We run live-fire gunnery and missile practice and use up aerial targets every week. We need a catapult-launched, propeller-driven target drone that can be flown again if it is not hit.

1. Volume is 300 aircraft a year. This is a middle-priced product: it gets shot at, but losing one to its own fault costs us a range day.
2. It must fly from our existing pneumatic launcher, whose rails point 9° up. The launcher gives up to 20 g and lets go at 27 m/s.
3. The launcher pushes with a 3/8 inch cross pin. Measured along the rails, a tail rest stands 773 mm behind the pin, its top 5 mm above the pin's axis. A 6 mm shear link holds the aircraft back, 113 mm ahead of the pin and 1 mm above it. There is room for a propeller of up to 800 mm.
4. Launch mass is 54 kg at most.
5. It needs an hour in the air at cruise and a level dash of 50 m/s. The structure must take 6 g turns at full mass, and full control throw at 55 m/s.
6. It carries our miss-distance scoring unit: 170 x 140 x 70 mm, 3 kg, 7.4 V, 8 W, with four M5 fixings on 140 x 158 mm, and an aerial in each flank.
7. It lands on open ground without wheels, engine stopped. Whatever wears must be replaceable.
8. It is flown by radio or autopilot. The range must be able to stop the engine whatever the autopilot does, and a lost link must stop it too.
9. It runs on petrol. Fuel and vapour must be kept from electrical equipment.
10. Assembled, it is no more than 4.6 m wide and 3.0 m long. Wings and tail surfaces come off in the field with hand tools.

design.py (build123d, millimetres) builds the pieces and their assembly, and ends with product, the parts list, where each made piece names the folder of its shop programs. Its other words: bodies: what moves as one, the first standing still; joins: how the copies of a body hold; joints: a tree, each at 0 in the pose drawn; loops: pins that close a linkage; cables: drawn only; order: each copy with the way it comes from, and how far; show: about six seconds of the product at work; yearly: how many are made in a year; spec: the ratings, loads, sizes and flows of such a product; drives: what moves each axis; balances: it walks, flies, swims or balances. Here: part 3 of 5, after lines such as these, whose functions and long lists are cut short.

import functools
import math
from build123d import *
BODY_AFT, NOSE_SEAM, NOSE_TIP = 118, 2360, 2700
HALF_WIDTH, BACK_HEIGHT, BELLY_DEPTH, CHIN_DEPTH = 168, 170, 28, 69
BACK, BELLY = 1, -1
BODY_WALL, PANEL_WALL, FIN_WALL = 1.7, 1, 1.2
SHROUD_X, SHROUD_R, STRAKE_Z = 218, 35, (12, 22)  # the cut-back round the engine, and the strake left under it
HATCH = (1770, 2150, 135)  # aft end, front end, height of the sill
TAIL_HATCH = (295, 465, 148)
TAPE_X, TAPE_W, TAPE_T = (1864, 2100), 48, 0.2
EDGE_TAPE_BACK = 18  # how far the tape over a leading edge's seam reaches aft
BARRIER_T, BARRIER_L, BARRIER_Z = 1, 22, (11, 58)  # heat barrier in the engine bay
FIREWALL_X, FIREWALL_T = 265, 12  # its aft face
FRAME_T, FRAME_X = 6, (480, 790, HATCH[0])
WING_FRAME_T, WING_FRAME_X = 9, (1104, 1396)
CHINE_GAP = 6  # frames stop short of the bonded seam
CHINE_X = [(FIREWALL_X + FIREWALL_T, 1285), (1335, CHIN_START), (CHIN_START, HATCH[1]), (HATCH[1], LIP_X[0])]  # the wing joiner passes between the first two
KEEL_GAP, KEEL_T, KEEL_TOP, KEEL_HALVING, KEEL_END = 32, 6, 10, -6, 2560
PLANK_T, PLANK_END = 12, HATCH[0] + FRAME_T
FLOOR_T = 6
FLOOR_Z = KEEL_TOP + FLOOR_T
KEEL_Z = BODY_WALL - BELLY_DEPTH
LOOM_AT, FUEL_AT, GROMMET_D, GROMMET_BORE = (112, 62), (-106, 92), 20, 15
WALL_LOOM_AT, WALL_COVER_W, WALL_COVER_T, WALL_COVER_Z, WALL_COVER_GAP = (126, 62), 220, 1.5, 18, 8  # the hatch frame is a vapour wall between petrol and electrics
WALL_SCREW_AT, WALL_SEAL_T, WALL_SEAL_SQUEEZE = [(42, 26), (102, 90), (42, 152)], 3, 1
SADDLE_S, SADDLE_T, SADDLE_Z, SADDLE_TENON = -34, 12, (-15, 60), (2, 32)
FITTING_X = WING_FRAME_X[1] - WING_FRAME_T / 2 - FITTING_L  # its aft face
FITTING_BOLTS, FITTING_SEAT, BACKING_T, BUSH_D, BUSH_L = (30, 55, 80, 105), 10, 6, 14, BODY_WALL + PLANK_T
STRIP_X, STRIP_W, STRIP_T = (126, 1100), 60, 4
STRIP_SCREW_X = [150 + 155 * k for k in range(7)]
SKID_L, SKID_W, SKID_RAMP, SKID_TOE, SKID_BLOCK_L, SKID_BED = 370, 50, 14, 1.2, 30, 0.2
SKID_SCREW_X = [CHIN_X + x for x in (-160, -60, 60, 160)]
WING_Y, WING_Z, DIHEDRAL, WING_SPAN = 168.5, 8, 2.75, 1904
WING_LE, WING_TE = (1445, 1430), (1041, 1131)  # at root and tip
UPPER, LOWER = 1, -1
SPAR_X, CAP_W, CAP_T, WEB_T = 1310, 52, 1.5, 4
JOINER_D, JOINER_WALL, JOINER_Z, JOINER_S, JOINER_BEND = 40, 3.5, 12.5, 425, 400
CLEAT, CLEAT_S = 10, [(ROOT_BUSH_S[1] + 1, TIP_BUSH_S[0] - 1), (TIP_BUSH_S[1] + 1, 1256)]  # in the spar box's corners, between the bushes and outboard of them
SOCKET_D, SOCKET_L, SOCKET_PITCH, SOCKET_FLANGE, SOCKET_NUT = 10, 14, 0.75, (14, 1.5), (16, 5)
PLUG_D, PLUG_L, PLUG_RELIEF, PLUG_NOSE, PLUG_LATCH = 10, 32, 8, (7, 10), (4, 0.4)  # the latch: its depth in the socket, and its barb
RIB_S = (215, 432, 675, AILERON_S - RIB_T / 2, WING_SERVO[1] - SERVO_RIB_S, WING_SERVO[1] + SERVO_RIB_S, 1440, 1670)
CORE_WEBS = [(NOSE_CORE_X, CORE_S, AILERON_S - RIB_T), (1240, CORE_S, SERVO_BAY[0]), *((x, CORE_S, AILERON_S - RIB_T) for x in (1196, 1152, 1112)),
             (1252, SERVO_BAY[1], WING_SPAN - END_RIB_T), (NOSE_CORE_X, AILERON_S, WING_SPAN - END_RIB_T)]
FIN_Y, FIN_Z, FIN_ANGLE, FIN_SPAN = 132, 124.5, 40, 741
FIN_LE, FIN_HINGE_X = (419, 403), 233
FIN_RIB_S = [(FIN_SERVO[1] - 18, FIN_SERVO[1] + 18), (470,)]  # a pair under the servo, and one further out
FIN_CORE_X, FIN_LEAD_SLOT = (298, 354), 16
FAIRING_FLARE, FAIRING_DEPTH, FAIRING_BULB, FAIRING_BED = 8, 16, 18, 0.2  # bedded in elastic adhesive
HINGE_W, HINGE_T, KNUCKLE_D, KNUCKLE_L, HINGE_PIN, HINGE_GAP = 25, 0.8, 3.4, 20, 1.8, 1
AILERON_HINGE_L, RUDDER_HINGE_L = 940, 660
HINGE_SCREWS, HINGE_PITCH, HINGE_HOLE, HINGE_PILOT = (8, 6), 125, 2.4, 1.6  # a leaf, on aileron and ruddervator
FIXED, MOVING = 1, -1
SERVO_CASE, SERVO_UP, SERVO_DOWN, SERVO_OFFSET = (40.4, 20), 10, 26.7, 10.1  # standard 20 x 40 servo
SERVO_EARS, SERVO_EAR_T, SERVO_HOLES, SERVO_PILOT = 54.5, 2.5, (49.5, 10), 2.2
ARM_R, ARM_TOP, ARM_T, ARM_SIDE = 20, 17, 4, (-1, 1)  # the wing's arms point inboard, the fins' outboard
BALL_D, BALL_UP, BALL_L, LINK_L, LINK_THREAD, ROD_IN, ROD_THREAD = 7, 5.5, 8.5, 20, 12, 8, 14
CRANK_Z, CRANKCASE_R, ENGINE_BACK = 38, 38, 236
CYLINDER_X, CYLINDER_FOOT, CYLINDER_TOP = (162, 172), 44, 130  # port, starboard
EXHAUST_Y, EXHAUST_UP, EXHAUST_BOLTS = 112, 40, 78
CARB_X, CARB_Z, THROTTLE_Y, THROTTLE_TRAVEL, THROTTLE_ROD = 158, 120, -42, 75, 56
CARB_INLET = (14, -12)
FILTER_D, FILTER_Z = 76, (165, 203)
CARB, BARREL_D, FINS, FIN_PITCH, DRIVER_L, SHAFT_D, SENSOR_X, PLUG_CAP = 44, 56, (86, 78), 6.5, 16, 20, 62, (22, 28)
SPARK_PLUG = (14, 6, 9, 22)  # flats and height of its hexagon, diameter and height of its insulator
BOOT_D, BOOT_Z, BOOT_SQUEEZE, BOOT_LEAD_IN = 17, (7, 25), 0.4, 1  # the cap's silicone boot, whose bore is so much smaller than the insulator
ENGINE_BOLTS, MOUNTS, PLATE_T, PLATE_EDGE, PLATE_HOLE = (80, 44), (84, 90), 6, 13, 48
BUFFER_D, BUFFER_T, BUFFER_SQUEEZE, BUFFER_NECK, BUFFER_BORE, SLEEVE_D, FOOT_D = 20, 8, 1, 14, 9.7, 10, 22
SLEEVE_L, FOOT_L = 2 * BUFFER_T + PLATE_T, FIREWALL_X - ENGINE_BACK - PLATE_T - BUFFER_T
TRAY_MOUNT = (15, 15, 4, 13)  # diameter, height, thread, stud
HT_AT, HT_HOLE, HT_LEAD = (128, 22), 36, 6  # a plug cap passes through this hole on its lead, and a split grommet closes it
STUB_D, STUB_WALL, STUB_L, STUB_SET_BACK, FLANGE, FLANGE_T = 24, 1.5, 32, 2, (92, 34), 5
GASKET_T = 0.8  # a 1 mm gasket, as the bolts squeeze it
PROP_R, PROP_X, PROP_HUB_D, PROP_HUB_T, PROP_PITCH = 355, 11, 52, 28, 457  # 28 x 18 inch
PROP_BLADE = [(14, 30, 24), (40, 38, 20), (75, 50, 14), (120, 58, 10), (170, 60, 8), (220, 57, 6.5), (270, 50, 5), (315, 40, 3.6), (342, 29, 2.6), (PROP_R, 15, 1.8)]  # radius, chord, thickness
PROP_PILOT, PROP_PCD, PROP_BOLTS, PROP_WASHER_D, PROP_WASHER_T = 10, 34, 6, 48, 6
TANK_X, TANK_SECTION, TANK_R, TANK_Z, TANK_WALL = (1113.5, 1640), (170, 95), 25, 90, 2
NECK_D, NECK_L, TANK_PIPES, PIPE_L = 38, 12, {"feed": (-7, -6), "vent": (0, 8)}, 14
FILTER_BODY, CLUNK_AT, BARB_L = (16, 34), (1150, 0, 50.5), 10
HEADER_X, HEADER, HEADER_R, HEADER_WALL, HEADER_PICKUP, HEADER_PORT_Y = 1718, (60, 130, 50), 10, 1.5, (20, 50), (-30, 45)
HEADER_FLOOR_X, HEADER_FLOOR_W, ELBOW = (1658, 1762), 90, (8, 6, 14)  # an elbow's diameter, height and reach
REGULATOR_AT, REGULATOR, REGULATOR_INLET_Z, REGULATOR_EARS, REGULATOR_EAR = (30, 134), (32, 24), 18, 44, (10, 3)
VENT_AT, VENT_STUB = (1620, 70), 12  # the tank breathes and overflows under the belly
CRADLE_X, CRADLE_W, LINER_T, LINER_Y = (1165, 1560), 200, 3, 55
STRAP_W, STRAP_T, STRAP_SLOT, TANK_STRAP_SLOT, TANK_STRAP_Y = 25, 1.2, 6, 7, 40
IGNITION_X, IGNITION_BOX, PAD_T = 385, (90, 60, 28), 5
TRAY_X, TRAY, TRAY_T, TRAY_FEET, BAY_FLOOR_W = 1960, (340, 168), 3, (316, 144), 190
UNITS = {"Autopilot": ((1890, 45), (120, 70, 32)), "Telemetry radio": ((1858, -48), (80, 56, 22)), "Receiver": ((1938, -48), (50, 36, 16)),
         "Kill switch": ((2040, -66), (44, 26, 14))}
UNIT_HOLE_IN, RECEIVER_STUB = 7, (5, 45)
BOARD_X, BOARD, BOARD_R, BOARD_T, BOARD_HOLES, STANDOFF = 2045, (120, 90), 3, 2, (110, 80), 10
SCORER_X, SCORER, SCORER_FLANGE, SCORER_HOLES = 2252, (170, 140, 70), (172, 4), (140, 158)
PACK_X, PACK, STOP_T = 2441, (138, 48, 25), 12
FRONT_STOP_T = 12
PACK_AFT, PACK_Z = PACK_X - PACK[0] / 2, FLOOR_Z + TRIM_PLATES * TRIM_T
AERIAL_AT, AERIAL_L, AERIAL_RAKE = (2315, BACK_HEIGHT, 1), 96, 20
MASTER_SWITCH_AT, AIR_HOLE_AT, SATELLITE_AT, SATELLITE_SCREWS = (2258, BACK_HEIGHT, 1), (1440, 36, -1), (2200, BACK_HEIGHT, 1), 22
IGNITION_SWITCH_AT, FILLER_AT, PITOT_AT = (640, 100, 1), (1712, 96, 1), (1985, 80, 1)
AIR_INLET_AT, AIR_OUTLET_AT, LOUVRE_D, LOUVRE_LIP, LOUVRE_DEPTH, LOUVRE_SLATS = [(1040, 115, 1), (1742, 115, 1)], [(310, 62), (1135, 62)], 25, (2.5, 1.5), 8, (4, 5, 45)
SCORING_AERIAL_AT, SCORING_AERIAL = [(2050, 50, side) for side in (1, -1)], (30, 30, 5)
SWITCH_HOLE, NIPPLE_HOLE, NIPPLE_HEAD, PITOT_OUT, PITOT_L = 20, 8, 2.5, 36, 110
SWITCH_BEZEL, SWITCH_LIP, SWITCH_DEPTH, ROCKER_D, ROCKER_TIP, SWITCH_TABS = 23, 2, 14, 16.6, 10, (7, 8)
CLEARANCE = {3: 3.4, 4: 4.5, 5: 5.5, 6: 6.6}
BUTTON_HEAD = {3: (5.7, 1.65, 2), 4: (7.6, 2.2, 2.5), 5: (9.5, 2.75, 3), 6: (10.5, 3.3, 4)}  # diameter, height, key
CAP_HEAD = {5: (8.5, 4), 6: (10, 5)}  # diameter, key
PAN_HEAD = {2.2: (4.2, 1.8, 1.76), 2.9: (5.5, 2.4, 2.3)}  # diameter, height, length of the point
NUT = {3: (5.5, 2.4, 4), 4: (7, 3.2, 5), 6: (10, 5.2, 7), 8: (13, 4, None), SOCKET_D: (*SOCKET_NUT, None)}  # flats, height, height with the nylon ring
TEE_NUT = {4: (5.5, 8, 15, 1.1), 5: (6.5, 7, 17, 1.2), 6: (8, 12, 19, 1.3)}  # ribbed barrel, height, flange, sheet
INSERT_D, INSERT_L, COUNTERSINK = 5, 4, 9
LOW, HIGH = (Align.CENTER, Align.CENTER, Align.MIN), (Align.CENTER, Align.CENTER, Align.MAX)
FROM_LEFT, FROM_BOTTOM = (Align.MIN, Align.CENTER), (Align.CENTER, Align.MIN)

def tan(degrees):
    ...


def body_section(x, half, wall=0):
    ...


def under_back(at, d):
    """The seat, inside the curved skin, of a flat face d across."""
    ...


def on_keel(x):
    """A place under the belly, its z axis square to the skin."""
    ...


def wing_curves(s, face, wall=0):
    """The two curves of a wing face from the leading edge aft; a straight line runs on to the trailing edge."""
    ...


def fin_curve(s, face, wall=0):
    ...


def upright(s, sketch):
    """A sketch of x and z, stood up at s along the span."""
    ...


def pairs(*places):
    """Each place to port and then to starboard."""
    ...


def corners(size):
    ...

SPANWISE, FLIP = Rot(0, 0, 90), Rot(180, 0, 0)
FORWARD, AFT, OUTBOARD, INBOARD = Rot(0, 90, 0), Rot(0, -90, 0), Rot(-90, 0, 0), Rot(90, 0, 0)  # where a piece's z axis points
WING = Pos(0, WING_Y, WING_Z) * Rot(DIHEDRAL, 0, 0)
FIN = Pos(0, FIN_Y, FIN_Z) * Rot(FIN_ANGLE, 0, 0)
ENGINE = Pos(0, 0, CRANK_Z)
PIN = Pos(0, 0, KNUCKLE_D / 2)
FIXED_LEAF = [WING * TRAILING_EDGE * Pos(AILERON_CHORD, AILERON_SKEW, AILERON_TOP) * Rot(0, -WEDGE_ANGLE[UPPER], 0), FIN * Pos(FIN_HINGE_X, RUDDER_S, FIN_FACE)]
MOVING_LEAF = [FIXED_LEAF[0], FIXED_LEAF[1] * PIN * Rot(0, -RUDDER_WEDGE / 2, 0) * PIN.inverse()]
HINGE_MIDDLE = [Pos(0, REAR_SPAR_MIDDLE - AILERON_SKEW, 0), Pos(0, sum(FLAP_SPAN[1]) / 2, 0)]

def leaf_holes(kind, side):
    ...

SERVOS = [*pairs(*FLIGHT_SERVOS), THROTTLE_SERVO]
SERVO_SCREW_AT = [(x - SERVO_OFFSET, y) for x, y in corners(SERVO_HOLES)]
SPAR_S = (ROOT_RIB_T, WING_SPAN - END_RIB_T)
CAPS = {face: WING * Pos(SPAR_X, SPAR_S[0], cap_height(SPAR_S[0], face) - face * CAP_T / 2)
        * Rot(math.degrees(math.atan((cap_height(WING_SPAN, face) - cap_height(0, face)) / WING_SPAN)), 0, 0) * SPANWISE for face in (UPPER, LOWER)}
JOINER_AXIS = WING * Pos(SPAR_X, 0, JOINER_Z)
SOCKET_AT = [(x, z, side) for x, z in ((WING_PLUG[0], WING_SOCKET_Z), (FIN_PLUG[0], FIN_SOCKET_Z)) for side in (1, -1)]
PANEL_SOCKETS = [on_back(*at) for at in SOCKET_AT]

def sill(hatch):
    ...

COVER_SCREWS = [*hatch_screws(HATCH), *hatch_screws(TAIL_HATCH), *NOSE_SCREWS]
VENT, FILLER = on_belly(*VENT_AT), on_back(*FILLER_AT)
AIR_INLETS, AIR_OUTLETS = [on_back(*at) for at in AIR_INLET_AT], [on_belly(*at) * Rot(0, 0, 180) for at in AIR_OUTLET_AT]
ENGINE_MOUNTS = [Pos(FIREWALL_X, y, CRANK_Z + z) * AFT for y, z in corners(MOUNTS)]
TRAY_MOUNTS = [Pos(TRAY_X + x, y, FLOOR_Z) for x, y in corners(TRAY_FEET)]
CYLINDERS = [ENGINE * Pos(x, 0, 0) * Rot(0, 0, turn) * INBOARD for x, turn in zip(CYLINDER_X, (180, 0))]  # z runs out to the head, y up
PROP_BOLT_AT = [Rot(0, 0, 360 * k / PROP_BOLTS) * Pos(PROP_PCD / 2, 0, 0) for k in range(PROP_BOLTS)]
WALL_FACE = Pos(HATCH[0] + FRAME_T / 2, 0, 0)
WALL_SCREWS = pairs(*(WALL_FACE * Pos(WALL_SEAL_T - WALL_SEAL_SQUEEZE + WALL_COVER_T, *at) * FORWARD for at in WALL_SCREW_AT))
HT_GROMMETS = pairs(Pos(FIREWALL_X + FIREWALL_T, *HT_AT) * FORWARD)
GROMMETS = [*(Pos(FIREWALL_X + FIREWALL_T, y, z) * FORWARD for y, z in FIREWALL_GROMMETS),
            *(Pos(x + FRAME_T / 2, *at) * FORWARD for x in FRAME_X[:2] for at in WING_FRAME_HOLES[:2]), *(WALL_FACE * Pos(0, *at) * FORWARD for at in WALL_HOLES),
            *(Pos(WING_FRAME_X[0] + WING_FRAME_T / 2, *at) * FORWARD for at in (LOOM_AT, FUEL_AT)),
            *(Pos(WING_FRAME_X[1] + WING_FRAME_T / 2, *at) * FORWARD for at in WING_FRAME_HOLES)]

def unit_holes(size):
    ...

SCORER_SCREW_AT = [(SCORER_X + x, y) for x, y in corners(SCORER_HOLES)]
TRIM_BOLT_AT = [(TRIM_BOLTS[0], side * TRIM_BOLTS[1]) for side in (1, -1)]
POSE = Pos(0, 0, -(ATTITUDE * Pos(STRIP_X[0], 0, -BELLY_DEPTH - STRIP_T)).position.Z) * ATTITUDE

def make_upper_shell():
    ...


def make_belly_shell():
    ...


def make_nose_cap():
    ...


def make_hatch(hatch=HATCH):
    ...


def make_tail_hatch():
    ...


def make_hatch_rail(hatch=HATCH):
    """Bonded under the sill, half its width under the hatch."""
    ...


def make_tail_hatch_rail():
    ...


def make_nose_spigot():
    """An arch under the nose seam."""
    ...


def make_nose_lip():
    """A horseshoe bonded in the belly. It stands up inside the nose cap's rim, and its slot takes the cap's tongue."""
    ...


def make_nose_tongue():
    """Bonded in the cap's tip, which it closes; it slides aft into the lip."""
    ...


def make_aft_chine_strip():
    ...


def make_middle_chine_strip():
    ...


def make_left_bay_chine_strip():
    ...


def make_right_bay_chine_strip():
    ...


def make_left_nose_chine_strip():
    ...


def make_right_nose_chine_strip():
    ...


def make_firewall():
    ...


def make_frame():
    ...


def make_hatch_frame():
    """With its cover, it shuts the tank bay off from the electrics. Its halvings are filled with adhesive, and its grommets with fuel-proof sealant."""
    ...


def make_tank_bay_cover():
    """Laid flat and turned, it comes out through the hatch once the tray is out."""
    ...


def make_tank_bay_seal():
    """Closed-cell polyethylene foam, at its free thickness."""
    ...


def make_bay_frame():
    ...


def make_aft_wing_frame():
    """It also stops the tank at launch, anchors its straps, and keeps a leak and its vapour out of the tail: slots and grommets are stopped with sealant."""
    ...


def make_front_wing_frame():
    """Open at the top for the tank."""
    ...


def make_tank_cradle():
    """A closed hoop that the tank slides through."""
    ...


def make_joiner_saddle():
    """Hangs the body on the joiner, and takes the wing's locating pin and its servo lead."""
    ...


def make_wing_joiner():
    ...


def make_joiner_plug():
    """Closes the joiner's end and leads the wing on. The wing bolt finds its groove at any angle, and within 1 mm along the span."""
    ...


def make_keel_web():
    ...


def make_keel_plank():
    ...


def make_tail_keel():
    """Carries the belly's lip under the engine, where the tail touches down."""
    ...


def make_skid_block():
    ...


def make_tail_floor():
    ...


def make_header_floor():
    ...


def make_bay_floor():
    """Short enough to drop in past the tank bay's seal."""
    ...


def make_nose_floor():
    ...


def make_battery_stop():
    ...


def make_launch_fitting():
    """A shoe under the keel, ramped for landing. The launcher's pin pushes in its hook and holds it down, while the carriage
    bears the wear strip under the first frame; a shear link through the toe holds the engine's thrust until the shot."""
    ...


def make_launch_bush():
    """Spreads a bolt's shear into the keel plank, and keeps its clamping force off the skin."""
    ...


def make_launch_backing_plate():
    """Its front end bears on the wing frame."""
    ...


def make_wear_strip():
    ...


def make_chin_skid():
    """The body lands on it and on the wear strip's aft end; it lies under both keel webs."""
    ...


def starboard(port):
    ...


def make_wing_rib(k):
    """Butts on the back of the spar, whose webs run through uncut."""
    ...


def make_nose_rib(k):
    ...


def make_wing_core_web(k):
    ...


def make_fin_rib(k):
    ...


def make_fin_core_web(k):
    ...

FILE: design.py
# ---------------------------------------------------------------- Bought: engine and propeller

def make_crankcase():
    """With its nose, cylinder pads, reed block and backplate. z is measured from the crankshaft."""
    nose = PROP_X + PROP_HUB_T + DRIVER_L + 2
    with BuildPart() as case:
        with BuildSketch() as profile:
            Polygon((nose, SHAFT_D / 2 + 0.03), (nose, 24), (nose + 26, 24), (nose + 60, CRANKCASE_R), (ENGINE_BACK, CRANKCASE_R), (ENGINE_BACK, 0),
                    (nose + 62, 0), (nose + 62, SHAFT_D / 2 + 0.03), align=None)
        revolve(axis=Axis.X)
        for k in range(4):
            with BuildSketch(Plane.XY.rotated((45 + 90 * k, 0, 0))):
                Polygon((nose + 4, 20), (nose + 4, 25), (nose + 60, CRANKCASE_R + 2), (nose + 70, CRANKCASE_R - 4), align=None)
            extrude(amount=2, both=True)
        for cylinder in CYLINDERS:
            with BuildSketch(Plane(ENGINE.inverse() * cylinder)):
                RectangleRounded(BARREL_D + 16, BARREL_D + 10, 8)
            extrude(amount=CYLINDER_FOOT)
        with BuildSketch(Plane.YZ.offset(ENGINE_BACK)):
            RectangleRounded(ENGINE_BOLTS[0] + 16, ENGINE_BOLTS[1] + 16, 8)
        extrude(amount=-14)
        with Locations(*(Pos(ENGINE_BACK, y, z) * FORWARD for y, z in corners(ENGINE_BOLTS))):
            Hole(3, 14)  # M6
        with BuildSketch(Plane.XY.offset(CARB_Z - CRANK_Z - CARB / 2)):
            with Locations((CARB_X, 0)):
                RectangleRounded(CARB + 12, CARB + 6, 6)
        extrude(amount=-CARB)
        with Locations((SENSOR_X, 0, 22)):
            Box(12, 14, 10, align=LOW)  # Hall sensor, just clear of the driver that carries its magnet
    return case.part


def make_engine_cylinder():
    """With its M10 x 1 spark plug. z runs from the crankshaft out to the head."""
    flats, hexagon, d, high = SPARK_PLUG
    with BuildPart() as cylinder:
        with BuildSketch(Plane.XY.offset(CYLINDER_FOOT)):
            RectangleRounded(BARREL_D + 16, BARREL_D + 10, 8)
        extrude(amount=6)
        with Locations((0, 0, CYLINDER_TOP)):
            Cylinder(BARREL_D / 2, CYLINDER_TOP - CYLINDER_FOOT, align=HIGH)
        with BuildSketch(*(Plane.XY.offset(CYLINDER_TOP - k * FIN_PITCH) for k in range(11))):
            RectangleRounded(*FINS, 26)
        extrude(amount=-2)
        with BuildSketch(Plane(Pos(0, EXHAUST_UP, EXHAUST_Y) * OUTBOARD)):
            RectangleRounded(*FLANGE, 8)
        extrude(amount=-16)
        with Locations(Pos(0, EXHAUST_UP, EXHAUST_Y) * OUTBOARD):
            Hole(STUB_D / 2 - STUB_WALL, 14)
            with GridLocations(EXHAUST_BOLTS, 0, 2, 1):
                Hole(2.5, 12)  # M5
        add(key_socket(flats, CYLINDER_TOP + hexagon, hexagon))
        with Locations((0, 0, CYLINDER_TOP)):
            Cylinder(d / 2, high, align=LOW)
    return cylinder.part


def make_exhaust_gasket():
    with BuildPart() as gasket:
        with BuildSketch():
            RectangleRounded(*FLANGE, 8)
            Circle(STUB_D / 2 - STUB_WALL, mode=Mode.SUBTRACT)
            with GridLocations(EXHAUST_BOLTS, 0, 2, 1):
                Circle(CLEARANCE[5] / 2, mode=Mode.SUBTRACT)
        extrude(amount=-GASKET_T)
    return gasket.part


def make_spark_plug_cap():
    """The steel screen round the boot. It passes over the plug's hexagon; the lead leaves it forward."""
    d, length = PLUG_CAP
    with BuildPart() as cap:
        Cylinder(d / 2, length, align=LOW)
        fillet(cap.edges().sort_by(Axis.Z)[-1], 5)
        with Locations(Pos(0, 0, length / 2) * FORWARD):
            Cylinder(6, d, align=LOW)
        with Locations(FLIP):
            Hole(BOOT_D / 2, BOOT_Z[1])
    return cap.part


def make_spark_plug_boot():
    """Comes fitted in its cap, and is pushed over the plug's insulator by hand. Drawn unstretched."""
    insulator, high = SPARK_PLUG[2:]
    bore = insulator - BOOT_SQUEEZE
    with BuildPart() as boot:
        with BuildSketch(Plane.XY.offset(BOOT_Z[0])):
            Circle(BOOT_D / 2)
        extrude(amount=BOOT_Z[1] - BOOT_Z[0])
        with Locations(Pos(0, 0, BOOT_Z[0]) * FLIP):
            CounterSinkHole(bore / 2, bore / 2 + BOOT_LEAD_IN, high + 1 - BOOT_Z[0], 90)
    return boot.part


def make_carburettor():
    """Diaphragm type, with its own pump."""
    with BuildPart() as body:
        Box(CARB, CARB, CARB)
        fillet(body.edges().filter_by(Axis.Z), 5)
        with Locations(AFT):
            Cylinder(CARB / 2 - 4, CARB / 2 + 5, align=LOW)  # diaphragm cover
        Cylinder(16, FILTER_Z[0] - CARB_Z, align=LOW)
        with Locations(Pos(0, *CARB_INLET) * FORWARD):
            Cylinder(2.2, CARB / 2 + 10, align=LOW)  # fuel inlet
            Cylinder(1.6, CARB / 2 + 10, align=LOW, mode=Mode.SUBTRACT)
        with Locations(INBOARD):
            Cylinder(6, -THROTTLE_Y - BALL_UP - ARM_T - 0.1, align=LOW)
            Cylinder(3.03, 2 * CARB, mode=Mode.SUBTRACT)
    return body.part


def make_throttle_lever():
    with BuildPart() as lever:
        add(arm_blade())
        with Locations((0, 0, ARM_TOP)):
            Cylinder(3, CARB / 2 - THROTTLE_Y - BALL_UP + 1, align=HIGH)
        with Locations((0, 0, ARM_TOP + THROTTLE_Y + BALL_UP - CARB / 2 - 0.1)):
            Cylinder(5, 2, align=HIGH)
    return lever.part


def make_air_filter():
    with BuildPart() as dome:
        Cylinder(FILTER_D / 2, FILTER_Z[1] - FILTER_Z[0], align=LOW)
        fillet(dome.edges().sort_by(Axis.Z)[-1], 22)
        fillet(dome.edges().sort_by(Axis.Z)[0], 5)
    return dome.part


def make_crankshaft():
    """Driver, pilot and the length of shaft in the crankcase's nose. z runs aft from the propeller's aft face."""
    with BuildPart() as shaft:
        with Locations((0, 0, -PROP_HUB_T)):
            Cylinder(PROP_HUB_D / 2, DRIVER_L, align=HIGH)
            Cylinder(SHAFT_D / 2, DRIVER_L + 63.9, align=HIGH)
            Cylinder(PROP_PILOT / 2 - 0.03, PROP_HUB_T + PROP_WASHER_T + 2, align=LOW)
            with Locations(*PROP_BOLT_AT):
                Hole(2.5, DRIVER_L)  # M5
    return shaft.part


def blade_section(r, chord, t):
    angle = min(math.degrees(math.atan(PROP_PITCH / (2 * math.pi * r))), 32)
    with BuildSketch() as section:
        with BuildLine():
            for bulge in (-t, t / 3):
                Bezier((chord / 2, t / 4), (chord / 2, t / 4 + bulge), (-chord / 4, t / 4 + bulge), (-chord / 2, t / 4))
        make_face()
    return Pos(0, r, -PROP_HUB_T / 2) * Rot(0, angle, 0) * Plane.XZ.location * section.sketch

def make_propeller():
    """A pusher that turns clockwise, seen from behind."""
    with BuildPart() as blade:
        loft([blade_section(*station) for station in PROP_BLADE])
    with BuildPart() as propeller:
        Cylinder(PROP_HUB_D / 2, PROP_HUB_T, align=HIGH)
        for turn in (0, 180):
            add(blade.part, rotation=(0, 0, turn))
        Hole(PROP_PILOT / 2)
        with Locations(*PROP_BOLT_AT):
            Hole(2.6)
    return propeller.part


def make_engine_mount_rubber():
    """One half of a mount, at its free height."""
    with BuildPart() as rubber:
        Cylinder(BUFFER_D / 2, BUFFER_T + BUFFER_SQUEEZE, align=LOW)
        Cylinder(BUFFER_NECK / 2, PLATE_T / 2 - 0.2, align=HIGH)
        Hole(BUFFER_BORE / 2)
    return rubber.part


def make_shroud_barrier():
    """Lines the back ahead of the cut-back, and wraps its edge."""
    with BuildPart() as barrier:
        for wall, length in ((0, BARRIER_T), (BODY_WALL, BARRIER_T + BARRIER_L)):
            with BuildSketch(Plane.YZ.offset(SHROUD_X - BARRIER_T)):
                add(body_section(SHROUD_X, BACK, wall))
                add(body_section(SHROUD_X, BACK, BODY_WALL + BARRIER_T), mode=Mode.SUBTRACT)
                with Locations((0, BARRIER_Z[1])):
                    Rectangle(2 * HALF_WIDTH, BACK_HEIGHT, align=FROM_BOTTOM, mode=Mode.INTERSECT)
            extrude(amount=length, dir=(1, 0, 0))
    return barrier.part


def engine_bay(wall):
    """The room inside the belly and the strake, to port of the tail keel."""
    with BuildSketch() as room:
        for half, high in ((BACK, BARRIER_Z[0]), (BELLY, BELLY_DEPTH)):
            with BuildSketch():
                add(body_section(BODY_AFT, half, wall))
                with Locations((KEEL_GAP / 2 + 1, half * high / 2)):
                    Rectangle(HALF_WIDTH, high, align=FROM_LEFT, mode=Mode.INTERSECT)
    return room.sketch


def make_belly_barrier():
    """Lines the belly under a cylinder, and laps the strake's seam."""
    with BuildPart() as barrier:
        with BuildSketch(Plane.YZ):
            add(engine_bay(BODY_WALL))
            add(engine_bay(BODY_WALL + BARRIER_T), mode=Mode.SUBTRACT)
        extrude(amount=(FIREWALL_X - BODY_AFT) / 2 - 2, both=True)
    return barrier.part


def rubber_mount_plate(d, _, thread, stud):
    with BuildPart() as plate:
        Cylinder(d / 2 - 0.3, 2, align=LOW)
        Cylinder(thread / 2, stud, align=HIGH)
    return plate.part


def rubber_mount_body(d, high, *_):
    with BuildPart() as rubber:
        with Locations((0, 0, high / 2)):
            Cylinder(d / 2, high - 4)
    return rubber.part


# ---------------------------------------------------------------- Bought: servos, links and hinges

def make_servo_case():
    with BuildPart() as case:
        with BuildSketch(Plane.XY.offset(-SERVO_DOWN)):
            with Locations((-SERVO_OFFSET, 0)):
                RectangleRounded(*SERVO_CASE, 1.5)
        extrude(amount=SERVO_DOWN + SERVO_UP)
        chamfer(case.faces().sort_by(Axis.Z)[-1].edges(), 0.8)
        with BuildSketch():
            with Locations((-SERVO_OFFSET, 0)):
                RectangleRounded(SERVO_EARS, SERVO_CASE[1] - 1, 2)
            with Locations(*SERVO_SCREW_AT):
                Circle(CLEARANCE[3] / 2, mode=Mode.SUBTRACT)
        extrude(amount=SERVO_EAR_T)
        with BuildSketch(Plane.XY.offset(SERVO_UP)):
            Circle(6.5)
            with Locations((-9, 0)):
                Circle(5)
        extrude(amount=1.6)
        with Locations((0, 0, ARM_TOP)):
            Hole(3, ARM_TOP)
    return case.part


def arm_blade():
    with BuildPart() as blade:
        with BuildSketch(Plane.XY.offset(ARM_TOP)):
            Circle(6)
            SlotCenterPoint((ARM_R / 2, 0), (ARM_R, 0), 8)
            with Locations((ARM_R, 0)):
                Circle(1.5, mode=Mode.SUBTRACT)  # M3
        extrude(amount=-ARM_T)
    return blade.part


def make_servo_arm():
    """The output shaft with the clamped arm that is sold on its 25-tooth spline."""
    with BuildPart() as arm:
        add(arm_blade())
        with Locations((0, 0, ARM_TOP)):
            Cylinder(5, ARM_TOP - SERVO_UP - 1.7, align=HIGH)
            Cylinder(2.95, ARM_TOP - 0.1, align=HIGH)
            Cylinder(2.7, 1.2, align=LOW)
    return arm.part


def make_link_socket():
    with BuildPart() as link:
        Cylinder(5, 4)
        with Locations(Pos(LINK_L, 0, 0) * FORWARD):
            Cylinder(2.75, LINK_L - 7, align=HIGH)
            Cylinder(2, LINK_L, align=HIGH)
            Hole(1.5, LINK_THREAD)  # M3
        Sphere(BALL_D / 2 + 0.03, mode=Mode.SUBTRACT)
    return link.part


def make_link_ball():
    with BuildPart() as ball:
        Sphere(BALL_D / 2)
        with Locations((0, 0, -BALL_UP)):
            Cone(3, 1.9, BALL_UP - 2.5, align=LOW)
            Cylinder(2, BALL_L, align=LOW)
            Cylinder(BALL_D, BALL_L, align=LOW, mode=Mode.INTERSECT)
        Cylinder(1.55, 3 * BALL_L, mode=Mode.SUBTRACT)
    return ball.part


def hinge_leaf(kind, side):
    """The fixed leaf lies forward and pinches the pin."""
    length = (AILERON_HINGE_L, RUDDER_HINGE_L)[kind]
    with BuildPart() as leaf:
        with Locations((side * HINGE_W / 4, 0, 0)):
            Box(HINGE_W / 2, length, HINGE_T, align=LOW)
        with Locations(PIN * OUTBOARD):
            Cylinder(KNUCKLE_D / 2, length)
        with Locations(*((side * 0.15, (k + 0.5) * KNUCKLE_L - length / 2, KNUCKLE_D / 2) for k in range(side > 0, length // KNUCKLE_L, 2))):
            Box(KNUCKLE_D + 0.3, KNUCKLE_L + 0.2, KNUCKLE_D + 0.1, mode=Mode.SUBTRACT)
        with Locations(PIN * OUTBOARD):
            if side > 0:
                Cylinder(HINGE_PIN / 2, length)
            else:
                Cylinder(HINGE_PIN / 2 + 0.03, length, mode=Mode.SUBTRACT)
        with Locations(*leaf_holes(kind, side)):
            Cylinder(HINGE_HOLE / 2, 4 * HINGE_T, mode=Mode.SUBTRACT)
    return leaf.part


# ---------------------------------------------------------------- Bought: fuel system

def make_fuel_tank():
    length = TANK_X[1] - TANK_X[0]
    with BuildPart() as tank:
        with Locations((-length / 2, 0, 0)):
            Box(length, *TANK_SECTION)
        fillet(tank.edges(), TANK_R)
        offset(amount=-TANK_WALL, mode=Mode.SUBTRACT)
        with Locations(Pos(-TANK_WALL, 0, 0) * FORWARD):
            Cylinder(NECK_D / 2, NECK_L + TANK_WALL, align=LOW)
            Cylinder(NECK_D / 2 - TANK_WALL, NECK_L + TANK_WALL, align=LOW, mode=Mode.SUBTRACT)
    return tank.part


def make_tank_stopper():
    """With its two brass pipes: the feed, and the vent, which is bent up to the tank's roof."""
    _, low = TANK_PIPES["vent"]
    inner_end, roof = (-PIPE_L - 3, 0, low), TANK_SECTION[1] / 2 - TANK_WALL
    with BuildPart() as stopper:
        with BuildSketch(Plane.YZ):
            Circle(NECK_D / 2 - TANK_WALL)
        extrude(amount=-NECK_L)
        with BuildSketch(Plane.YZ):
            Circle(NECK_D / 2 + 1)
        extrude(amount=3)
        with Locations(*(Pos(0, *at) * FORWARD for at in TANK_PIPES.values())):
            Cylinder(2.2, 2 * (PIPE_L + 3))
            Cylinder(1.6, 2 * (PIPE_L + 3), mode=Mode.SUBTRACT)
        with BuildLine() as riser:
            FilletPolyline(inner_end, (-32, 0, low), (-48, 0, roof - 4), radius=12)
        with BuildSketch(Plane(inner_end, z_dir=(-1, 0, 0))):
            Circle(2.2)
            Circle(1.6, mode=Mode.SUBTRACT)
        sweep(path=riser.line)
    return stopper.part


HEADER_OUTLET = Pos(0, 0, HEADER[2] / 2) * OUTBOARD
HEADER_PORTS = [Pos(0, y, HEADER[2] + ELBOW[1]) * turn for y, turn in zip(HEADER_PORT_Y, (AFT, OUTBOARD))]  # from the tank, and from the filler


def make_header_tank():
    """Traps the air that the tank's pickup draws in a descent. Its pleated pickup passes petrol but no air for as long as any of it is wet.
    The tank is filled through the two ports in its roof, which drives the air out again."""
    d, high, reach = ELBOW
    with BuildPart() as tank:
        Box(*HEADER, align=LOW)
        fillet(tank.edges(), HEADER_R)
        offset(amount=-HEADER_WALL, mode=Mode.SUBTRACT)
        with Locations(HEADER_OUTLET):
            Cylinder(HEADER_PICKUP[0] / 2, HEADER_PICKUP[1])
            Cylinder(2.2, HEADER[1] / 2 + BARB_L, align=LOW)
            with Locations((0, 0, HEADER[1] / 2 + BARB_L)):
                Hole(1.6, (HEADER[1] + HEADER_PICKUP[1]) / 2 + BARB_L)
        for port in HEADER_PORTS:
            with Locations(port.position + Vector(0, 0, d / 2)):
                Cylinder(d / 2, high + d / 2, align=HIGH)
            with Locations(port):
                Cylinder(2.2, reach, align=LOW)
                Cylinder(1.6, reach, align=LOW, mode=Mode.SUBTRACT)
            with Locations(port.position):
                Sphere(2, mode=Mode.SUBTRACT)
                Hole(2, high + 2 * HEADER_WALL)
    return tank.part


def header_strap_outline():
    """Under the floor, over the header tank, and down over the filter that lies behind it."""
    width, high, r = HEADER[0], FLOOR_T + HEADER[2], FILTER_BODY[0] / 2
    apart = Vector(r + HEADER_R, FLOOR_T + r + HEADER_R - high)
    lean = math.degrees(math.atan2(apart.X, -apart.Y) - math.asin((HEADER_R - r) / apart.length))
    with BuildSketch() as outline:
        Polygon((-width / 2, 0), (width / 2 + 2 * r, 0), (width / 2 + 2 * r, FLOOR_T + r + r * tan(lean / 2)),
                (width / 2 - HEADER_R + HEADER_R * tan(45 - lean / 2), high), (-width / 2, high), align=None)
        fillet(outline.vertices().group_by(Axis.Y)[1], r)
        fillet(outline.vertices().group_by(Axis.Y)[-1], HEADER_R)
    return outline.sketch


def barbed(d, length):
    """A body with a hose barb at each end: the filter, and the weighted pickup."""
    with BuildPart() as fitting:
        Cylinder(d / 2, length)
        chamfer(fitting.edges().filter_by(GeomType.CIRCLE), 2)
        Cylinder(2.2, length + 2 * BARB_L)
        Cylinder(1.6, length + 2 * BARB_L, mode=Mode.SUBTRACT)
    return fitting.part


def make_bulkhead_nipple():
    with BuildPart() as nipple:
        with BuildSketch():
            RegularPolygon(6.5, 6, major_radius=False)
        extrude(amount=NIPPLE_HEAD)
        Cylinder(NIPPLE_HOLE / 2 - 0.05, 8, align=HIGH)  # M8
        Cylinder(2.2, 16, align=HIGH)
        Cylinder(1.6, 40, mode=Mode.SUBTRACT)
    return nipple.part


def make_vent_nipple():
    """Its stub lets the overflow drip clear of the belly."""
    with BuildPart() as nipple:
        add(make_bulkhead_nipple())
        Cylinder(3, VENT_STUB, align=LOW)
        Hole(1.6)
    return nipple.part


def make_fuelling_valve():
    """The pump hose's probe latches in its mouth, and opens the sprung poppet, which is drawn shut."""
    with BuildPart() as valve:
        add(make_bulkhead_nipple())
        Cylinder(5.5, 9, align=LOW)
        chamfer(valve.edges().sort_by(Axis.Z)[-1], 1)
        with Locations((0, 0, 9)):
            CounterSinkHole(2.5, 3.2, 7, counter_sink_angle=90)
    return valve.part


def make_fuel_regulator():
    """Its diaphragm lets petrol through only as the carburettor draws it, and so holds back the surge of the launch."""
    (d, high), (ear, t) = REGULATOR, REGULATOR_EAR
    with BuildPart() as regulator:
        Cylinder(d / 2, high, align=LOW)
        chamfer(regulator.edges().sort_by(Axis.Z)[-1], 3)
        with BuildSketch():
            SlotCenterToCenter(REGULATOR_EARS, ear, rotation=90)
            with GridLocations(0, REGULATOR_EARS, 1, 2):
                Circle(CLEARANCE[3] / 2, mode=Mode.SUBTRACT)
        extrude(amount=t)
        ports = (Pos(0, 0, REGULATOR_INLET_Z) * FORWARD, d / 2 + BARB_L), (Pos(0, 0, REGULATOR_INLET_Z), high - REGULATOR_INLET_Z + BARB_L)
        for r, mode in ((2.2, Mode.ADD), (1.6, Mode.SUBTRACT)):
            for port, reach in ports:
                with Locations(port):
                    Cylinder(r, reach, align=LOW, mode=mode)
        with Locations((0, 0, REGULATOR_INLET_Z)):
            Cylinder(d / 4, 6, mode=Mode.SUBTRACT)
    return regulator.part


def make_cradle_liner():
    with BuildPart() as liner:
        with BuildSketch(Plane.YZ):
            RectangleRounded(TANK_SECTION[0] + 2 * LINER_T, TANK_SECTION[1] + 2 * LINER_T, TANK_R + LINER_T)
            RectangleRounded(*TANK_SECTION, TANK_R, mode=Mode.SUBTRACT)
            with Locations((LINER_Y, 0)):
                Rectangle(*[TANK_SECTION[0]] * 2, align=FROM_LEFT, mode=Mode.INTERSECT)
        extrude(amount=WING_FRAME_T / 2, both=True)
    return liner.part


def strap(outline):
    """A closed strap round this outline, seen along x."""
    with BuildPart() as band:
        with BuildSketch(Plane.YZ):
            add(offset(outline, amount=STRAP_T, mode=Mode.PRIVATE))
            add(outline, mode=Mode.SUBTRACT)
        extrude(amount=STRAP_W / 2, both=True)
    return band.part


def tank_strap_outline():
    """Round the tank's front, where the buckle is in reach from the hatch, and behind the aft wing frame."""
    with BuildSketch() as outline:
        Rectangle(TANK_X[1] - WING_FRAME_X[0] + WING_FRAME_T / 2, TANK_SECTION[1], align=FROM_LEFT)
        fillet(outline.vertices().group_by(Axis.X)[0], TANK_R)
    return outline.sketch


def box_outline(width, high):
    with BuildSketch() as outline:
        Rectangle(width, high, align=FROM_BOTTOM)
    return outline.sketch


# ---------------------------------------------------------------- Bought: electrics and fittings

def unit(size, thread=0):
    """A cased unit; with a thread, tapped from below at its corners."""
    with BuildPart() as case:
        with BuildSketch():
            RectangleRounded(*size[:2], 3)
        extrude(amount=size[2])
        chamfer(case.faces().sort_by(Axis.Z)[-1].edges(), 1)
        if thread:
            with Locations(*(Pos(*at) * FLIP for at in unit_holes(size))):
                Hole(thread / 2, 3 * thread)
    return case.part


def make_scoring_unit():
    with BuildPart() as case:
        add(unit(SCORER))
        with BuildSketch():
            RectangleRounded(SCORER[0], SCORER_FLANGE[0], 3)
            with GridLocations(*SCORER_HOLES, 2, 2):
                Circle(CLEARANCE[5] / 2, mode=Mode.SUBTRACT)
        extrude(amount=SCORER_FLANGE[1])
    return case.part


def make_receiver():
    size = UNITS["Receiver"][1]
    with BuildPart() as receiver:
        add(unit(size, 3))
        with Locations((0, 0, size[2])):
            Cylinder(RECEIVER_STUB[0] / 2, RECEIVER_STUB[1], align=LOW)  # aerial
    return receiver.part


def make_panel_socket():
    """Its flange and nut clamp the body's skin."""
    (d, depth), (flange, t), (latch, barb) = PLUG_NOSE, SOCKET_FLANGE, PLUG_LATCH
    with BuildPart() as socket:
        Cylinder(flange / 2, t, align=LOW)
        Cylinder(SOCKET_D / 2 - 0.05, SOCKET_L, align=HIGH)  # M10 x 0.75
        with Locations((0, 0, t)):
            CounterSinkHole(d / 2 + 0.05, d / 2 + 0.6, depth + 0.5, counter_sink_angle=90)
            Box(1.6, d / 2 + 0.8, latch - 1, align=(Align.CENTER, Align.MIN, Align.MAX), mode=Mode.SUBTRACT)  # keyway
        with Locations((0, 0, t - latch)):
            Cylinder(d / 2 + barb + 0.1, latch, align=HIGH, mode=Mode.SUBTRACT)  # the groove that the latch holds in
    return socket.part


def make_panel_plug():
    """On its panel's lead. It latches with a click, and lets go only when its sleeve is pulled."""
    (d, depth), (latch, barb) = PLUG_NOSE, PLUG_LATCH
    with BuildPart() as plug:
        Cylinder(d / 2, depth, align=HIGH)
        chamfer(plug.edges().sort_by(Axis.Z)[0], 0.8)
        Box(1.4, d / 2 + 0.7, latch - 1.5, align=(Align.CENTER, Align.MIN, Align.MAX))  # key
        with BuildSketch(Plane.XZ):
            Polygon((d / 2 + barb, -latch - 0.1), (-d / 2 - barb, -latch - 0.1), (0.2 - d / 2, 0.5 - 2 * latch), (d / 2 - 0.2, 0.5 - 2 * latch), align=None)  # sprung fingers
        extrude(amount=0.7, both=True)
        Cylinder(PLUG_D / 2, PLUG_L - PLUG_RELIEF, align=LOW)
        with Locations((0, 0, PLUG_L)):
            Cone(PLUG_D / 2 - 1, 2, PLUG_RELIEF, align=HIGH)
    return plug.part


def make_split_grommet():
    """Opened at its slit, laid round the lead, and pushed home."""
    with BuildPart() as grommet:
        Cylinder(HT_HOLE / 2 + 2, 2, align=LOW)
        fillet(grommet.edges().sort_by(Axis.Z)[-1], 1)
        Cylinder(HT_HOLE / 2, FRAME_T, align=HIGH)
        with Locations((0, 0, -FRAME_T / 2)):
            Cylinder(HT_HOLE / 2 + 0.4, 2)  # the rib that grips in the hole
        Cylinder(HT_HOLE / 2 - 3, FRAME_T, align=HIGH, mode=Mode.SUBTRACT)
        Cylinder(HT_LEAD / 2, 2 * FRAME_T, mode=Mode.SUBTRACT)
        Box(HT_HOLE, 0.2, 2 * FRAME_T, align=(Align.MIN, Align.CENTER, Align.CENTER), mode=Mode.SUBTRACT)
    return grommet.part


def make_louvre():
    """Pushed in from outside. Its slats lean so as to scoop in the air that meets them from ahead."""
    r, (lip, t), (count, pitch, lean) = LOUVRE_D / 2, LOUVRE_LIP, LOUVRE_SLATS
    with BuildPart() as slats:
        with GridLocations(pitch, 0, count, 1), Locations((0, 0, -t)):
            Box(0.8, LOUVRE_D, LOUVRE_DEPTH - 1, rotation=(0, lean, 0))
        Cylinder(r - 0.5, LOUVRE_DEPTH, mode=Mode.INTERSECT)
    with BuildPart() as vent:
        Cylinder(r + lip, t, align=LOW)
        chamfer(vent.edges().sort_by(Axis.Z)[-1], t - 0.5)
        Cylinder(r - 0.1, LOUVRE_DEPTH, align=HIGH)
        with BuildSketch(Plane.XZ):
            Polygon((r + 0.5, -BODY_WALL - 0.1), (-r - 0.5, -BODY_WALL - 0.1), (0.5 - r, 1 - LOUVRE_DEPTH), (r - 0.5, 1 - LOUVRE_DEPTH), align=None)  # sprung wings
        extrude(amount=2, both=True)
        Cylinder(r - 1.2, 2 * LOUVRE_DEPTH, mode=Mode.SUBTRACT)
        add(slats.part)
    return vent.part


def make_grommet():
    with BuildPart() as grommet:
        Cylinder(GROMMET_D / 2 + 2, 2, align=LOW)
        fillet(grommet.edges().sort_by(Axis.Z)[-1], 1)
        Cylinder(GROMMET_D / 2, FRAME_T, align=HIGH)
        with Locations((0, 0, -FRAME_T / 2)):
            Cylinder(GROMMET_D / 2 + 0.4, 2)  # the rib that grips in the hole
        Cylinder(GROMMET_BORE / 2, 2 * FRAME_T, mode=Mode.SUBTRACT)
    return grommet.part


def make_switch_body():
    with BuildPart() as body:
        Cylinder(SWITCH_BEZEL / 2, SWITCH_LIP, align=LOW)
        fillet(body.edges().sort_by(Axis.Z)[-1], SWITCH_LIP / 2)
        Cylinder(SWITCH_HOLE / 2 - 0.1, SWITCH_DEPTH, align=HIGH)
        with BuildSketch(Plane.XZ):
            r = SWITCH_HOLE / 2
            Polygon((r + 0.6, -BODY_WALL - 0.1), (-r - 0.6, -BODY_WALL - 0.1), (0.4 - r, 2 - SWITCH_DEPTH), (r - 0.4, 2 - SWITCH_DEPTH), align=None)  # sprung wings
        extrude(amount=2, both=True)
        Sphere(ROCKER_D / 2 + 0.2, mode=Mode.SUBTRACT)
        with Locations((0, 0, -SWITCH_DEPTH)):
            with GridLocations(0, SWITCH_TABS[0], 1, 2):
                Box(4.8, 0.8, SWITCH_TABS[1], align=HIGH)
    return body.part


def make_switch_rocker():
    with BuildPart() as rocker:
        Sphere(ROCKER_D / 2)
        for side, align in ((1, Align.MIN), (-1, Align.MAX)):
            with Locations(Rot(ROCKER_TIP, 0, 0) * Pos(0, 0, SWITCH_LIP - 0.2) * Rot(side * ROCKER_TIP, 0, 0)):
                Box(2 * ROCKER_D, ROCKER_D, ROCKER_D, align=(Align.CENTER, align, Align.MIN), mode=Mode.SUBTRACT)
    return rocker.part


AERIAL_FOOT = Pos(0, 0, 4) * Rot(0, -AERIAL_RAKE, 0)


def make_aerial_base():
    with BuildPart() as base:
        Cylinder(9, 5, align=LOW)
        fillet(base.edges().sort_by(Axis.Z)[-1], 2)
        with Locations(AERIAL_FOOT):
            Cylinder(6, 14, align=LOW)
        Cylinder(NIPPLE_HOLE / 2 - 0.05, 12, align=HIGH)  # M8
    return base.part


def make_aerial_whip():
    with BuildPart() as whip:
        with Locations(AERIAL_FOOT * Pos(0, 0, 14)):
            Cone(5, 4, AERIAL_L - 14, align=LOW)
        fillet(whip.edges().filter_by(GeomType.CIRCLE).sort_by(Axis.Z)[-1], 3)
    return whip.part


def make_satellite_aerial():
    with BuildPart() as patch:
        with BuildSketch(Plane.XY.offset(-3)):
            RectangleRounded(36, 36, 5)
        extrude(amount=-10)
        with GridLocations(SATELLITE_SCREWS, 0, 2, 1):
            Cylinder(3.5, 3, align=HIGH)
            Hole(1.5, 9)  # M3
    return patch.part


def make_pitot_tube():
    with BuildPart() as pitot:
        with BuildLine() as path:
            FilletPolyline((0, 0, -16), (0, 0, PITOT_OUT), (PITOT_L, 0, PITOT_OUT), radius=14)
        with BuildSketch(Plane.XY.offset(-16)):
            Circle(2.5)
        sweep(path=path.line)
        Cylinder(7, 2.5, align=LOW)
        Cylinder(NIPPLE_HOLE / 2 - 0.05, 8, align=HIGH)  # M8
        with BuildSketch(Plane.XY.offset(-16)):
            Circle(1.2)
        sweep(path=path.line, mode=Mode.SUBTRACT)
    return pitot.part


def make_hatch_tape():
    with BuildPart() as tape:
        with BuildSketch(Plane.YZ):
            add(body_section(HATCH[0], BACK, -TAPE_T))
            add(body_section(HATCH[0], BACK), mode=Mode.SUBTRACT)
        extrude(amount=TAPE_W / 2, both=True)
        split(bisect_by=Plane.XY.offset(CHINE_GAP))
    return tape.part


def edge_tape(nose_curve, ends, leading_edge, skin):
    """Laps the seam of a leading edge on both skins."""
    def nose(s, wall):
        upper, lower = (nose_curve(s, face, wall) for face in (UPPER, LOWER))
        with BuildSketch() as section:
            with BuildLine():
                Bezier(*upper)
                Polyline(upper[3], (upper[3][0] - wall, 0), lower[3])
                Bezier(*lower[::-1])
            make_face()
        return upright(s, section.sketch)
    along = Vector(leading_edge[1] - leading_edge[0], ends[1] - ends[0])
    with BuildPart() as tape:
        for wall, mode in ((skin + TAPE_T, Mode.ADD), (skin, Mode.SUBTRACT)):
            loft([nose(s, wall) for s in ends], ruled=True, mode=mode)
        split(bisect_by=Plane((leading_edge[0] - EDGE_TAPE_BACK, ends[0], 0), z_dir=along.cross(Vector(0, 0, 1))))
    return tape.part


@functools.cache
def make_left_wing_tape():
    return edge_tape(lambda s, face, wall: wing_curves(s, face, wall)[0], (0, WING_SPAN), WING_LE, PANEL_WALL)


def make_right_wing_tape():
    return starboard(make_left_wing_tape())


def make_fin_tape():
    return edge_tape(fin_curve, (FAIRING_BULB, FIN_SPAN), FIN_LE, FIN_WALL)


# ---------------------------------------------------------------- Standard parts

def key_socket(across_flats, top, depth):
    with BuildPart() as socket:
        with BuildSketch(Plane.XY.offset(top)):
            RegularPolygon(across_flats / 2, 6, major_radius=False)
        extrude(amount=-depth)
    return socket.part


def button_screw(m, length):
    """ISO 7380"""
    d, high, key = BUTTON_HEAD[m]
    with BuildPart() as screw:
        with BuildSketch(Plane.XZ):
            with BuildLine():
                Polyline((0.22 * d, high), (0, high), (0, -length), (0.4 * m, -length), (m / 2, 0.1 * m - length), (m / 2, 0), (d / 2, 0), (d / 2, 0.15 * high))
                RadiusArc((0.22 * d, high), (d / 2, 0.15 * high), 0.6 * d)
            make_face()
        revolve(axis=Axis.Z)
        add(key_socket(key, high, 0.6 * high), mode=Mode.SUBTRACT)
    return screw.part


def cap_screw(m, length):
    """ISO 4762"""
    d, key = CAP_HEAD[m]
    with BuildPart() as screw:
        Cylinder(d / 2, m, align=LOW)
        Cylinder(m / 2, length, align=HIGH)
        chamfer([screw.edges().sort_by(Axis.Z)[k] for k in (0, -1)], 0.1 * m)
        add(key_socket(key, m, 0.55 * m), mode=Mode.SUBTRACT)
    return screw.part


def countersunk_screw(m, length):
    """ISO 10642"""
    with BuildPart() as screw:
        Cone(m / 2, 1.12 * m, 0.62 * m, align=HIGH)
        Cylinder(m / 2, length, align=HIGH)
        add(key_socket(0.625 * m, 0, 0.45 * m), mode=Mode.SUBTRACT)
    return screw.part


def tapping_screw(d, length):
    """Pan head"""
    head, high, point = PAN_HEAD[d]
    with BuildPart() as screw:
        Cylinder(head / 2, high, align=LOW)
        fillet(screw.edges().sort_by(Axis.Z)[-1], 0.35 * d)
        Cylinder(d / 2, length - point, align=HIGH)
        with Locations((0, 0, point - length)):
            Cone(0.1 * d, d / 2, point, align=HIGH)
        with Locations((0, 0, high)), PolarLocations(0, 2, angular_range=180):
            Box(d, d / 4, 0.9 * d, mode=Mode.SUBTRACT)
    return screw.part


def set_screw(m, length):
    """ISO 4026"""
    with BuildPart() as screw:
        Cylinder(m / 2, length, align=HIGH)
        chamfer(screw.edges().sort_by(Axis.Z)[0], m / 6)
        add(key_socket(m / 2, 0, 0.6 * m), mode=Mode.SUBTRACT)
    return screw.part


def nut(m, locking=False):
    flats, high, with_ring = NUT[m]
    with BuildPart() as hexagon:
        Cylinder(0.58 * flats, high, align=LOW)
        chamfer(hexagon.edges().filter_by(GeomType.CIRCLE), 0.08 * flats)
        add(key_socket(flats, high, high), mode=Mode.INTERSECT)
        if locking:
            Cylinder(0.46 * flats, with_ring, align=LOW)
        Cylinder(m / 2, 4 * high, mode=Mode.SUBTRACT)
    return hexagon.part


def ring(bore, d, high, align=LOW):
    with BuildPart() as body:
        Cylinder(d / 2, high, align=align)
        Cylinder(bore / 2, high, align=align, mode=Mode.SUBTRACT)
    return body.part


def tee_nut(m):
    barrel, high, flange, t = TEE_NUT[m]
    with BuildPart() as body:
        Cylinder(flange / 2, t, align=LOW)
        with Locations((0, 0, t)):
            Cylinder(barrel / 2, high, align=HIGH)
        Cylinder(m / 2, 3 * high, mode=Mode.SUBTRACT)
    return body.part


def dowel_pin(d, length):
    """ISO 2338"""
    with BuildPart() as pin:
        Cylinder(d / 2, length, align=LOW)
        chamfer(pin.edges().filter_by(GeomType.CIRCLE), d / 10)
    return pin.part


def standoff():
    with BuildPart() as post:
        add(key_socket(NUT[3][0], STANDOFF, STANDOFF))
        Cylinder(1.5, 3 * STANDOFF, mode=Mode.SUBTRACT)
    return post.part


# ---------------------------------------------------------------- Assembly

def copies(piece, places):
    return [POSE * place * piece for place in places]


def each(places, *offsets):
    """These offsets from each of the places."""
    return [place * (offset if isinstance(offset, Location) else Pos(offset)) for place in places for offset in offsets]


def down(by):
    """The far side of a stack so thick, facing away from it."""
    return Pos(0, 0, -by) * FLIP


HOME = [Pos(0, 0, 0)]
PORT_WING, STARBOARD_WING = ([place] for place in pairs(WING))
PORT_FIN, STARBOARD_FIN = ([place] for place in pairs(FIN))
TANK = Pos(TANK_X[1], 0, TANK_Z)
STOPPER = TANK * Pos(NECK_L, 0, 0)
HEADER_TANK = Pos(HEADER_X, 0, FLOOR_Z)
FUEL_FILTER = HEADER_TANK * Pos(-(HEADER[0] + FILTER_BODY[0]) / 2, 0, FILTER_BODY[0] / 2) * OUTBOARD
PICKUP = Pos(CLUNK_AT) * FORWARD
CARBURETTOR = Pos(CARB_X, 0, CARB_Z)
IGNITION = Pos(IGNITION_X, 0, FLOOR_Z + PAD_T)
PACKS = [Pos(PACK_X, k * PACK[1], PACK_Z) for k in (1, 0, -1)]
STRIP_SCREWS = [on_keel(x) * Pos(0, 0, STRIP_T) for x in STRIP_SCREW_X + SKID_SCREW_X]
SKID_BLOCKS = [on_keel(x) * down(BODY_WALL + SKID_BED) for x in SKID_SCREW_X]
KEEL_TOPS = each(STRIP_SCREWS[2:len(STRIP_SCREW_X)], down(STRIP_T + BODY_WALL + PLANK_T)) + each(SKID_BLOCKS, (0, 0, PLANK_T))
TRIM_SCREWS = [Pos(*at, PACK_Z + FRONT_STOP_T) for at in TRIM_BOLT_AT]
SCORER_SCREWS = [Pos(*at, FLOOR_Z + SCORER_FLANGE[1]) for at in SCORER_SCREW_AT]
TRIM_WASHERS = each(TRIM_SCREWS, down(PACK_Z + FRONT_STOP_T - KEEL_TOP))
TRAY_STUDS = [*each(TRAY_MOUNTS, down(FLOOR_T)), *each(TRAY_MOUNTS, Pos(0, 0, TRAY_MOUNT[1] + TRAY_T))]
LEAVES = [pairs(leaf * middle) for leaves in (FIXED_LEAF, MOVING_LEAF) for leaf, middle in zip(leaves, HINGE_MIDDLE)]
JOINER_ENDS = each(pairs(JOINER_AXIS)[:1], Pos(0, JOINER_S, 0) * OUTBOARD) + each(pairs(JOINER_AXIS)[1:], Rot(0, 0, 180) * Pos(0, JOINER_S, 0) * OUTBOARD)
PANEL_PLUGS = each(PANEL_SOCKETS, (0, 0, SOCKET_FLANGE[1]))
WALL_NUTS = each(WALL_SCREWS, down(WALL_COVER_T + WALL_SEAL_T - WALL_SEAL_SQUEEZE + FRAME_T))
LEAF_SCREWS = {side: [[leaf * hole * Pos(0, 0, HINGE_T) for hole in leaf_holes(kind, side)] for kind in (0, 1) for leaf in leaves[kind]]
               for side, leaves in ((FIXED, LEAVES[:2]), (MOVING, LEAVES[2:]))}
SERVO_SCREWS = each(SERVOS, *((x, y, SERVO_EAR_T) for x, y in SERVO_SCREW_AT))
MOUNT_WASHERS = each(ENGINE_MOUNTS, (0, 0, FOOT_L + SLEEVE_L))
BULKHEAD_NUTS = [*(under_back(at, NUT[8][0]) * FLIP for at in (FILLER_AT, AERIAL_AT, PITOT_AT)), VENT * down(BODY_WALL)]
SOCKET_NUTS = [under_back(at, SOCKET_NUT[0]) * FLIP for at in SOCKET_AT]
SCORING_AERIALS = [under_back(at, SCORING_AERIAL[1]) * FLIP for at in SCORING_AERIAL_AT]


def wing_ribs(k):
    return copies(make_wing_rib(k), pairs(WING * Pos(0, RIB_S[k], 0)))


def nose_ribs(k):
    return copies(make_nose_rib(k), pairs(WING * Pos(0, RIB_S[k], 0)))


def wing_core_webs(k):
    return copies(make_wing_core_web(k), pairs(WING * Pos(CORE_WEBS[k][0], 0, 0) * SPANWISE))

def cleats(k):
    """In the lower corners of both spars, and then in the upper."""
    return pairs(*(CAPS[face] * Pos(CLEAT_S[k][0] - SPAR_S[0], side * (CAP_W / 2 - WEB_T), -face * CAP_T / 2) * Rot(side * (90 + face * 45), 0, 0) for face in (LOWER, UPPER) for side in (1, -1)))


def fin_core_webs(k):
    return copies(make_fin_core_web(k), pairs(FIN * Pos(FIN_CORE_X[k], 0, 0) * SPANWISE))


def both_sides(x):
    """To port, and turned round to starboard."""
    return [Pos(x, 0, 0) * Rot(0, 0, turn) for turn in (0, 180)]


def fin_ribs(k):
    return copies(make_fin_rib(k), pairs(*(FIN * Pos(0, s, 0) for s in FIN_RIB_S[k])))


def rails(hatch):
    middle = Pos(sum(hatch[:2]) / 2, 0, 0)
    return [middle * Rot(0, 0, turn) * middle.inverse() * sill(hatch) for turn in (0, 180)]


if __name__ == "__main__":
    assembly = Compound(children=[
        *copies(make_belly_shell(), HOME),  # Belly shell
        *copies(make_upper_shell(), HOME),  # Upper shell
        *copies(make_nose_cap(), HOME),  # Nose cap
        *copies(make_nose_spigot(), HOME),  # Nose spigot
        *copies(make_nose_lip(), HOME),  # Nose lip
        *copies(make_nose_tongue(), HOME),  # Nose tongue
        *copies(make_aft_chine_strip(), both_sides(sum(CHINE_X[0]) / 2)),  # Aft chine strip
        *copies(make_middle_chine_strip(), both_sides(sum(CHINE_X[1]) / 2)),  # Middle chine strip
        *copies(make_left_bay_chine_strip(), HOME),  # Left bay chine strip
        *copies(make_right_bay_chine_strip(), HOME),  # Right bay chine strip
        *copies(make_left_nose_chine_strip(), HOME),  # Left nose chine strip
        *copies(make_right_nose_chine_strip(), HOME),  # Right nose chine strip
        *copies(make_hatch(), HOME),  # Hatch
        *copies(make_tail_hatch(), HOME),  # Tail hatch
        *copies(make_hatch_rail(), rails(HATCH)),  # Hatch rail
        *copies(make_tail_hatch_rail(), rails(TAIL_HATCH)),  # Tail hatch rail
        *copies(ring(4, INSERT_D, INSERT_L, HIGH), each(COVER_SCREWS, (0, 0, -BODY_WALL - 0.2))),  # Insert
        *copies(button_screw(4, 8), COVER_SCREWS),  # Cover screw, nylon patch
        *copies(make_hatch_tape(), [Pos(x, 0, 0) for x in TAPE_X]),  # Hatch tape
        *copies(make_firewall(), [Pos(FIREWALL_X, 0, 0)]),  # Firewall
        *copies(make_frame(), [Pos(x, 0, 0) for x in FRAME_X[:2]]),  # Frame
        *copies(make_hatch_frame(), [Pos(HATCH[0], 0, 0)]),  # Hatch frame
        *copies(make_tank_bay_seal(), [WALL_FACE]),  # Tank bay seal
        *copies(make_tank_bay_cover(), [WALL_FACE * Pos(WALL_SEAL_T - WALL_SEAL_SQUEEZE, 0, 0)]),  # Tank bay cover
        *copies(button_screw(4, 12), WALL_SCREWS),  # Tank bay screw, nylon patch
        *copies(make_louvre(), AIR_INLETS + AIR_OUTLETS),  # Louvre
        *copies(make_bay_frame(), [Pos(HATCH[1], 0, 0)]),  # Bay frame
        *copies(make_aft_wing_frame(), [Pos(WING_FRAME_X[0], 0, 0)]),  # Aft wing frame
        *copies(make_front_wing_frame(), [Pos(WING_FRAME_X[1], 0, 0)]),  # Front wing frame
        *copies(make_tank_cradle(), [Pos(x, 0, 0) for x in CRADLE_X]),  # Tank cradle
        *copies(make_joiner_saddle(), pairs(WING * Pos(0, SADDLE_S, 0))),  # Joiner saddle
        *copies(make_wing_joiner(), HOME),  # Wing joiner
        *copies(make_joiner_plug(), JOINER_ENDS),  # Joiner plug
        *copies(make_keel_web(), pairs(Pos(0, (KEEL_GAP + KEEL_T) / 2, 0))),  # Keel web
        *copies(make_keel_plank(), [Pos(0, 0, KEEL_Z)]),  # Keel plank
        *copies(make_tail_keel(), [Pos(0, 0, KEEL_Z + PLANK_T / 2)]),  # Tail keel
        *copies(make_tail_floor(), [Pos(0, 0, KEEL_TOP)]),  # Tail floor
        *copies(make_header_floor(), [Pos(0, 0, KEEL_TOP)]),  # Header floor
        *copies(make_bay_floor(), [Pos(TRAY_X, 0, KEEL_TOP)]),  # Bay floor
        *copies(make_nose_floor(), [Pos(0, 0, KEEL_TOP)]),  # Nose floor
        *copies(make_battery_stop(), [Pos(PACK_AFT - STOP_T / 2, 0, FLOOR_Z)]),  # Battery stop
        *copies(make_grommet(), GROMMETS),  # Grommet
        *copies(make_split_grommet(), HT_GROMMETS),  # Split grommet
        *copies(make_launch_fitting(), [Pos(FITTING_X, 0, -BELLY_DEPTH) * FLIP]),  # Launch fitting
        *copies(make_launch_bush(), [Pos(FITTING_X + x, 0, -BELLY_DEPTH) for x in FITTING_BOLTS]),  # Launch bush
        *copies(make_launch_backing_plate(), [Pos(FITTING_X, 0, KEEL_Z + PLANK_T)]),  # Launch backing plate
        *copies(cap_screw(6, 30), [Pos(FITTING_X + x, 0, -BELLY_DEPTH - FITTING_SEAT) * FLIP for x in FITTING_BOLTS]),  # Launch bolt, thread lock
        *copies(make_wear_strip(), [Pos(0, 0, -BELLY_DEPTH) * FLIP]),  # Wear strip
        *copies(make_chin_skid(), HOME),  # Chin skid
        *copies(make_skid_block(), SKID_BLOCKS),  # Skid block
        *copies(countersunk_screw(4, 20), STRIP_SCREWS),  # Strip screw, nylon patch
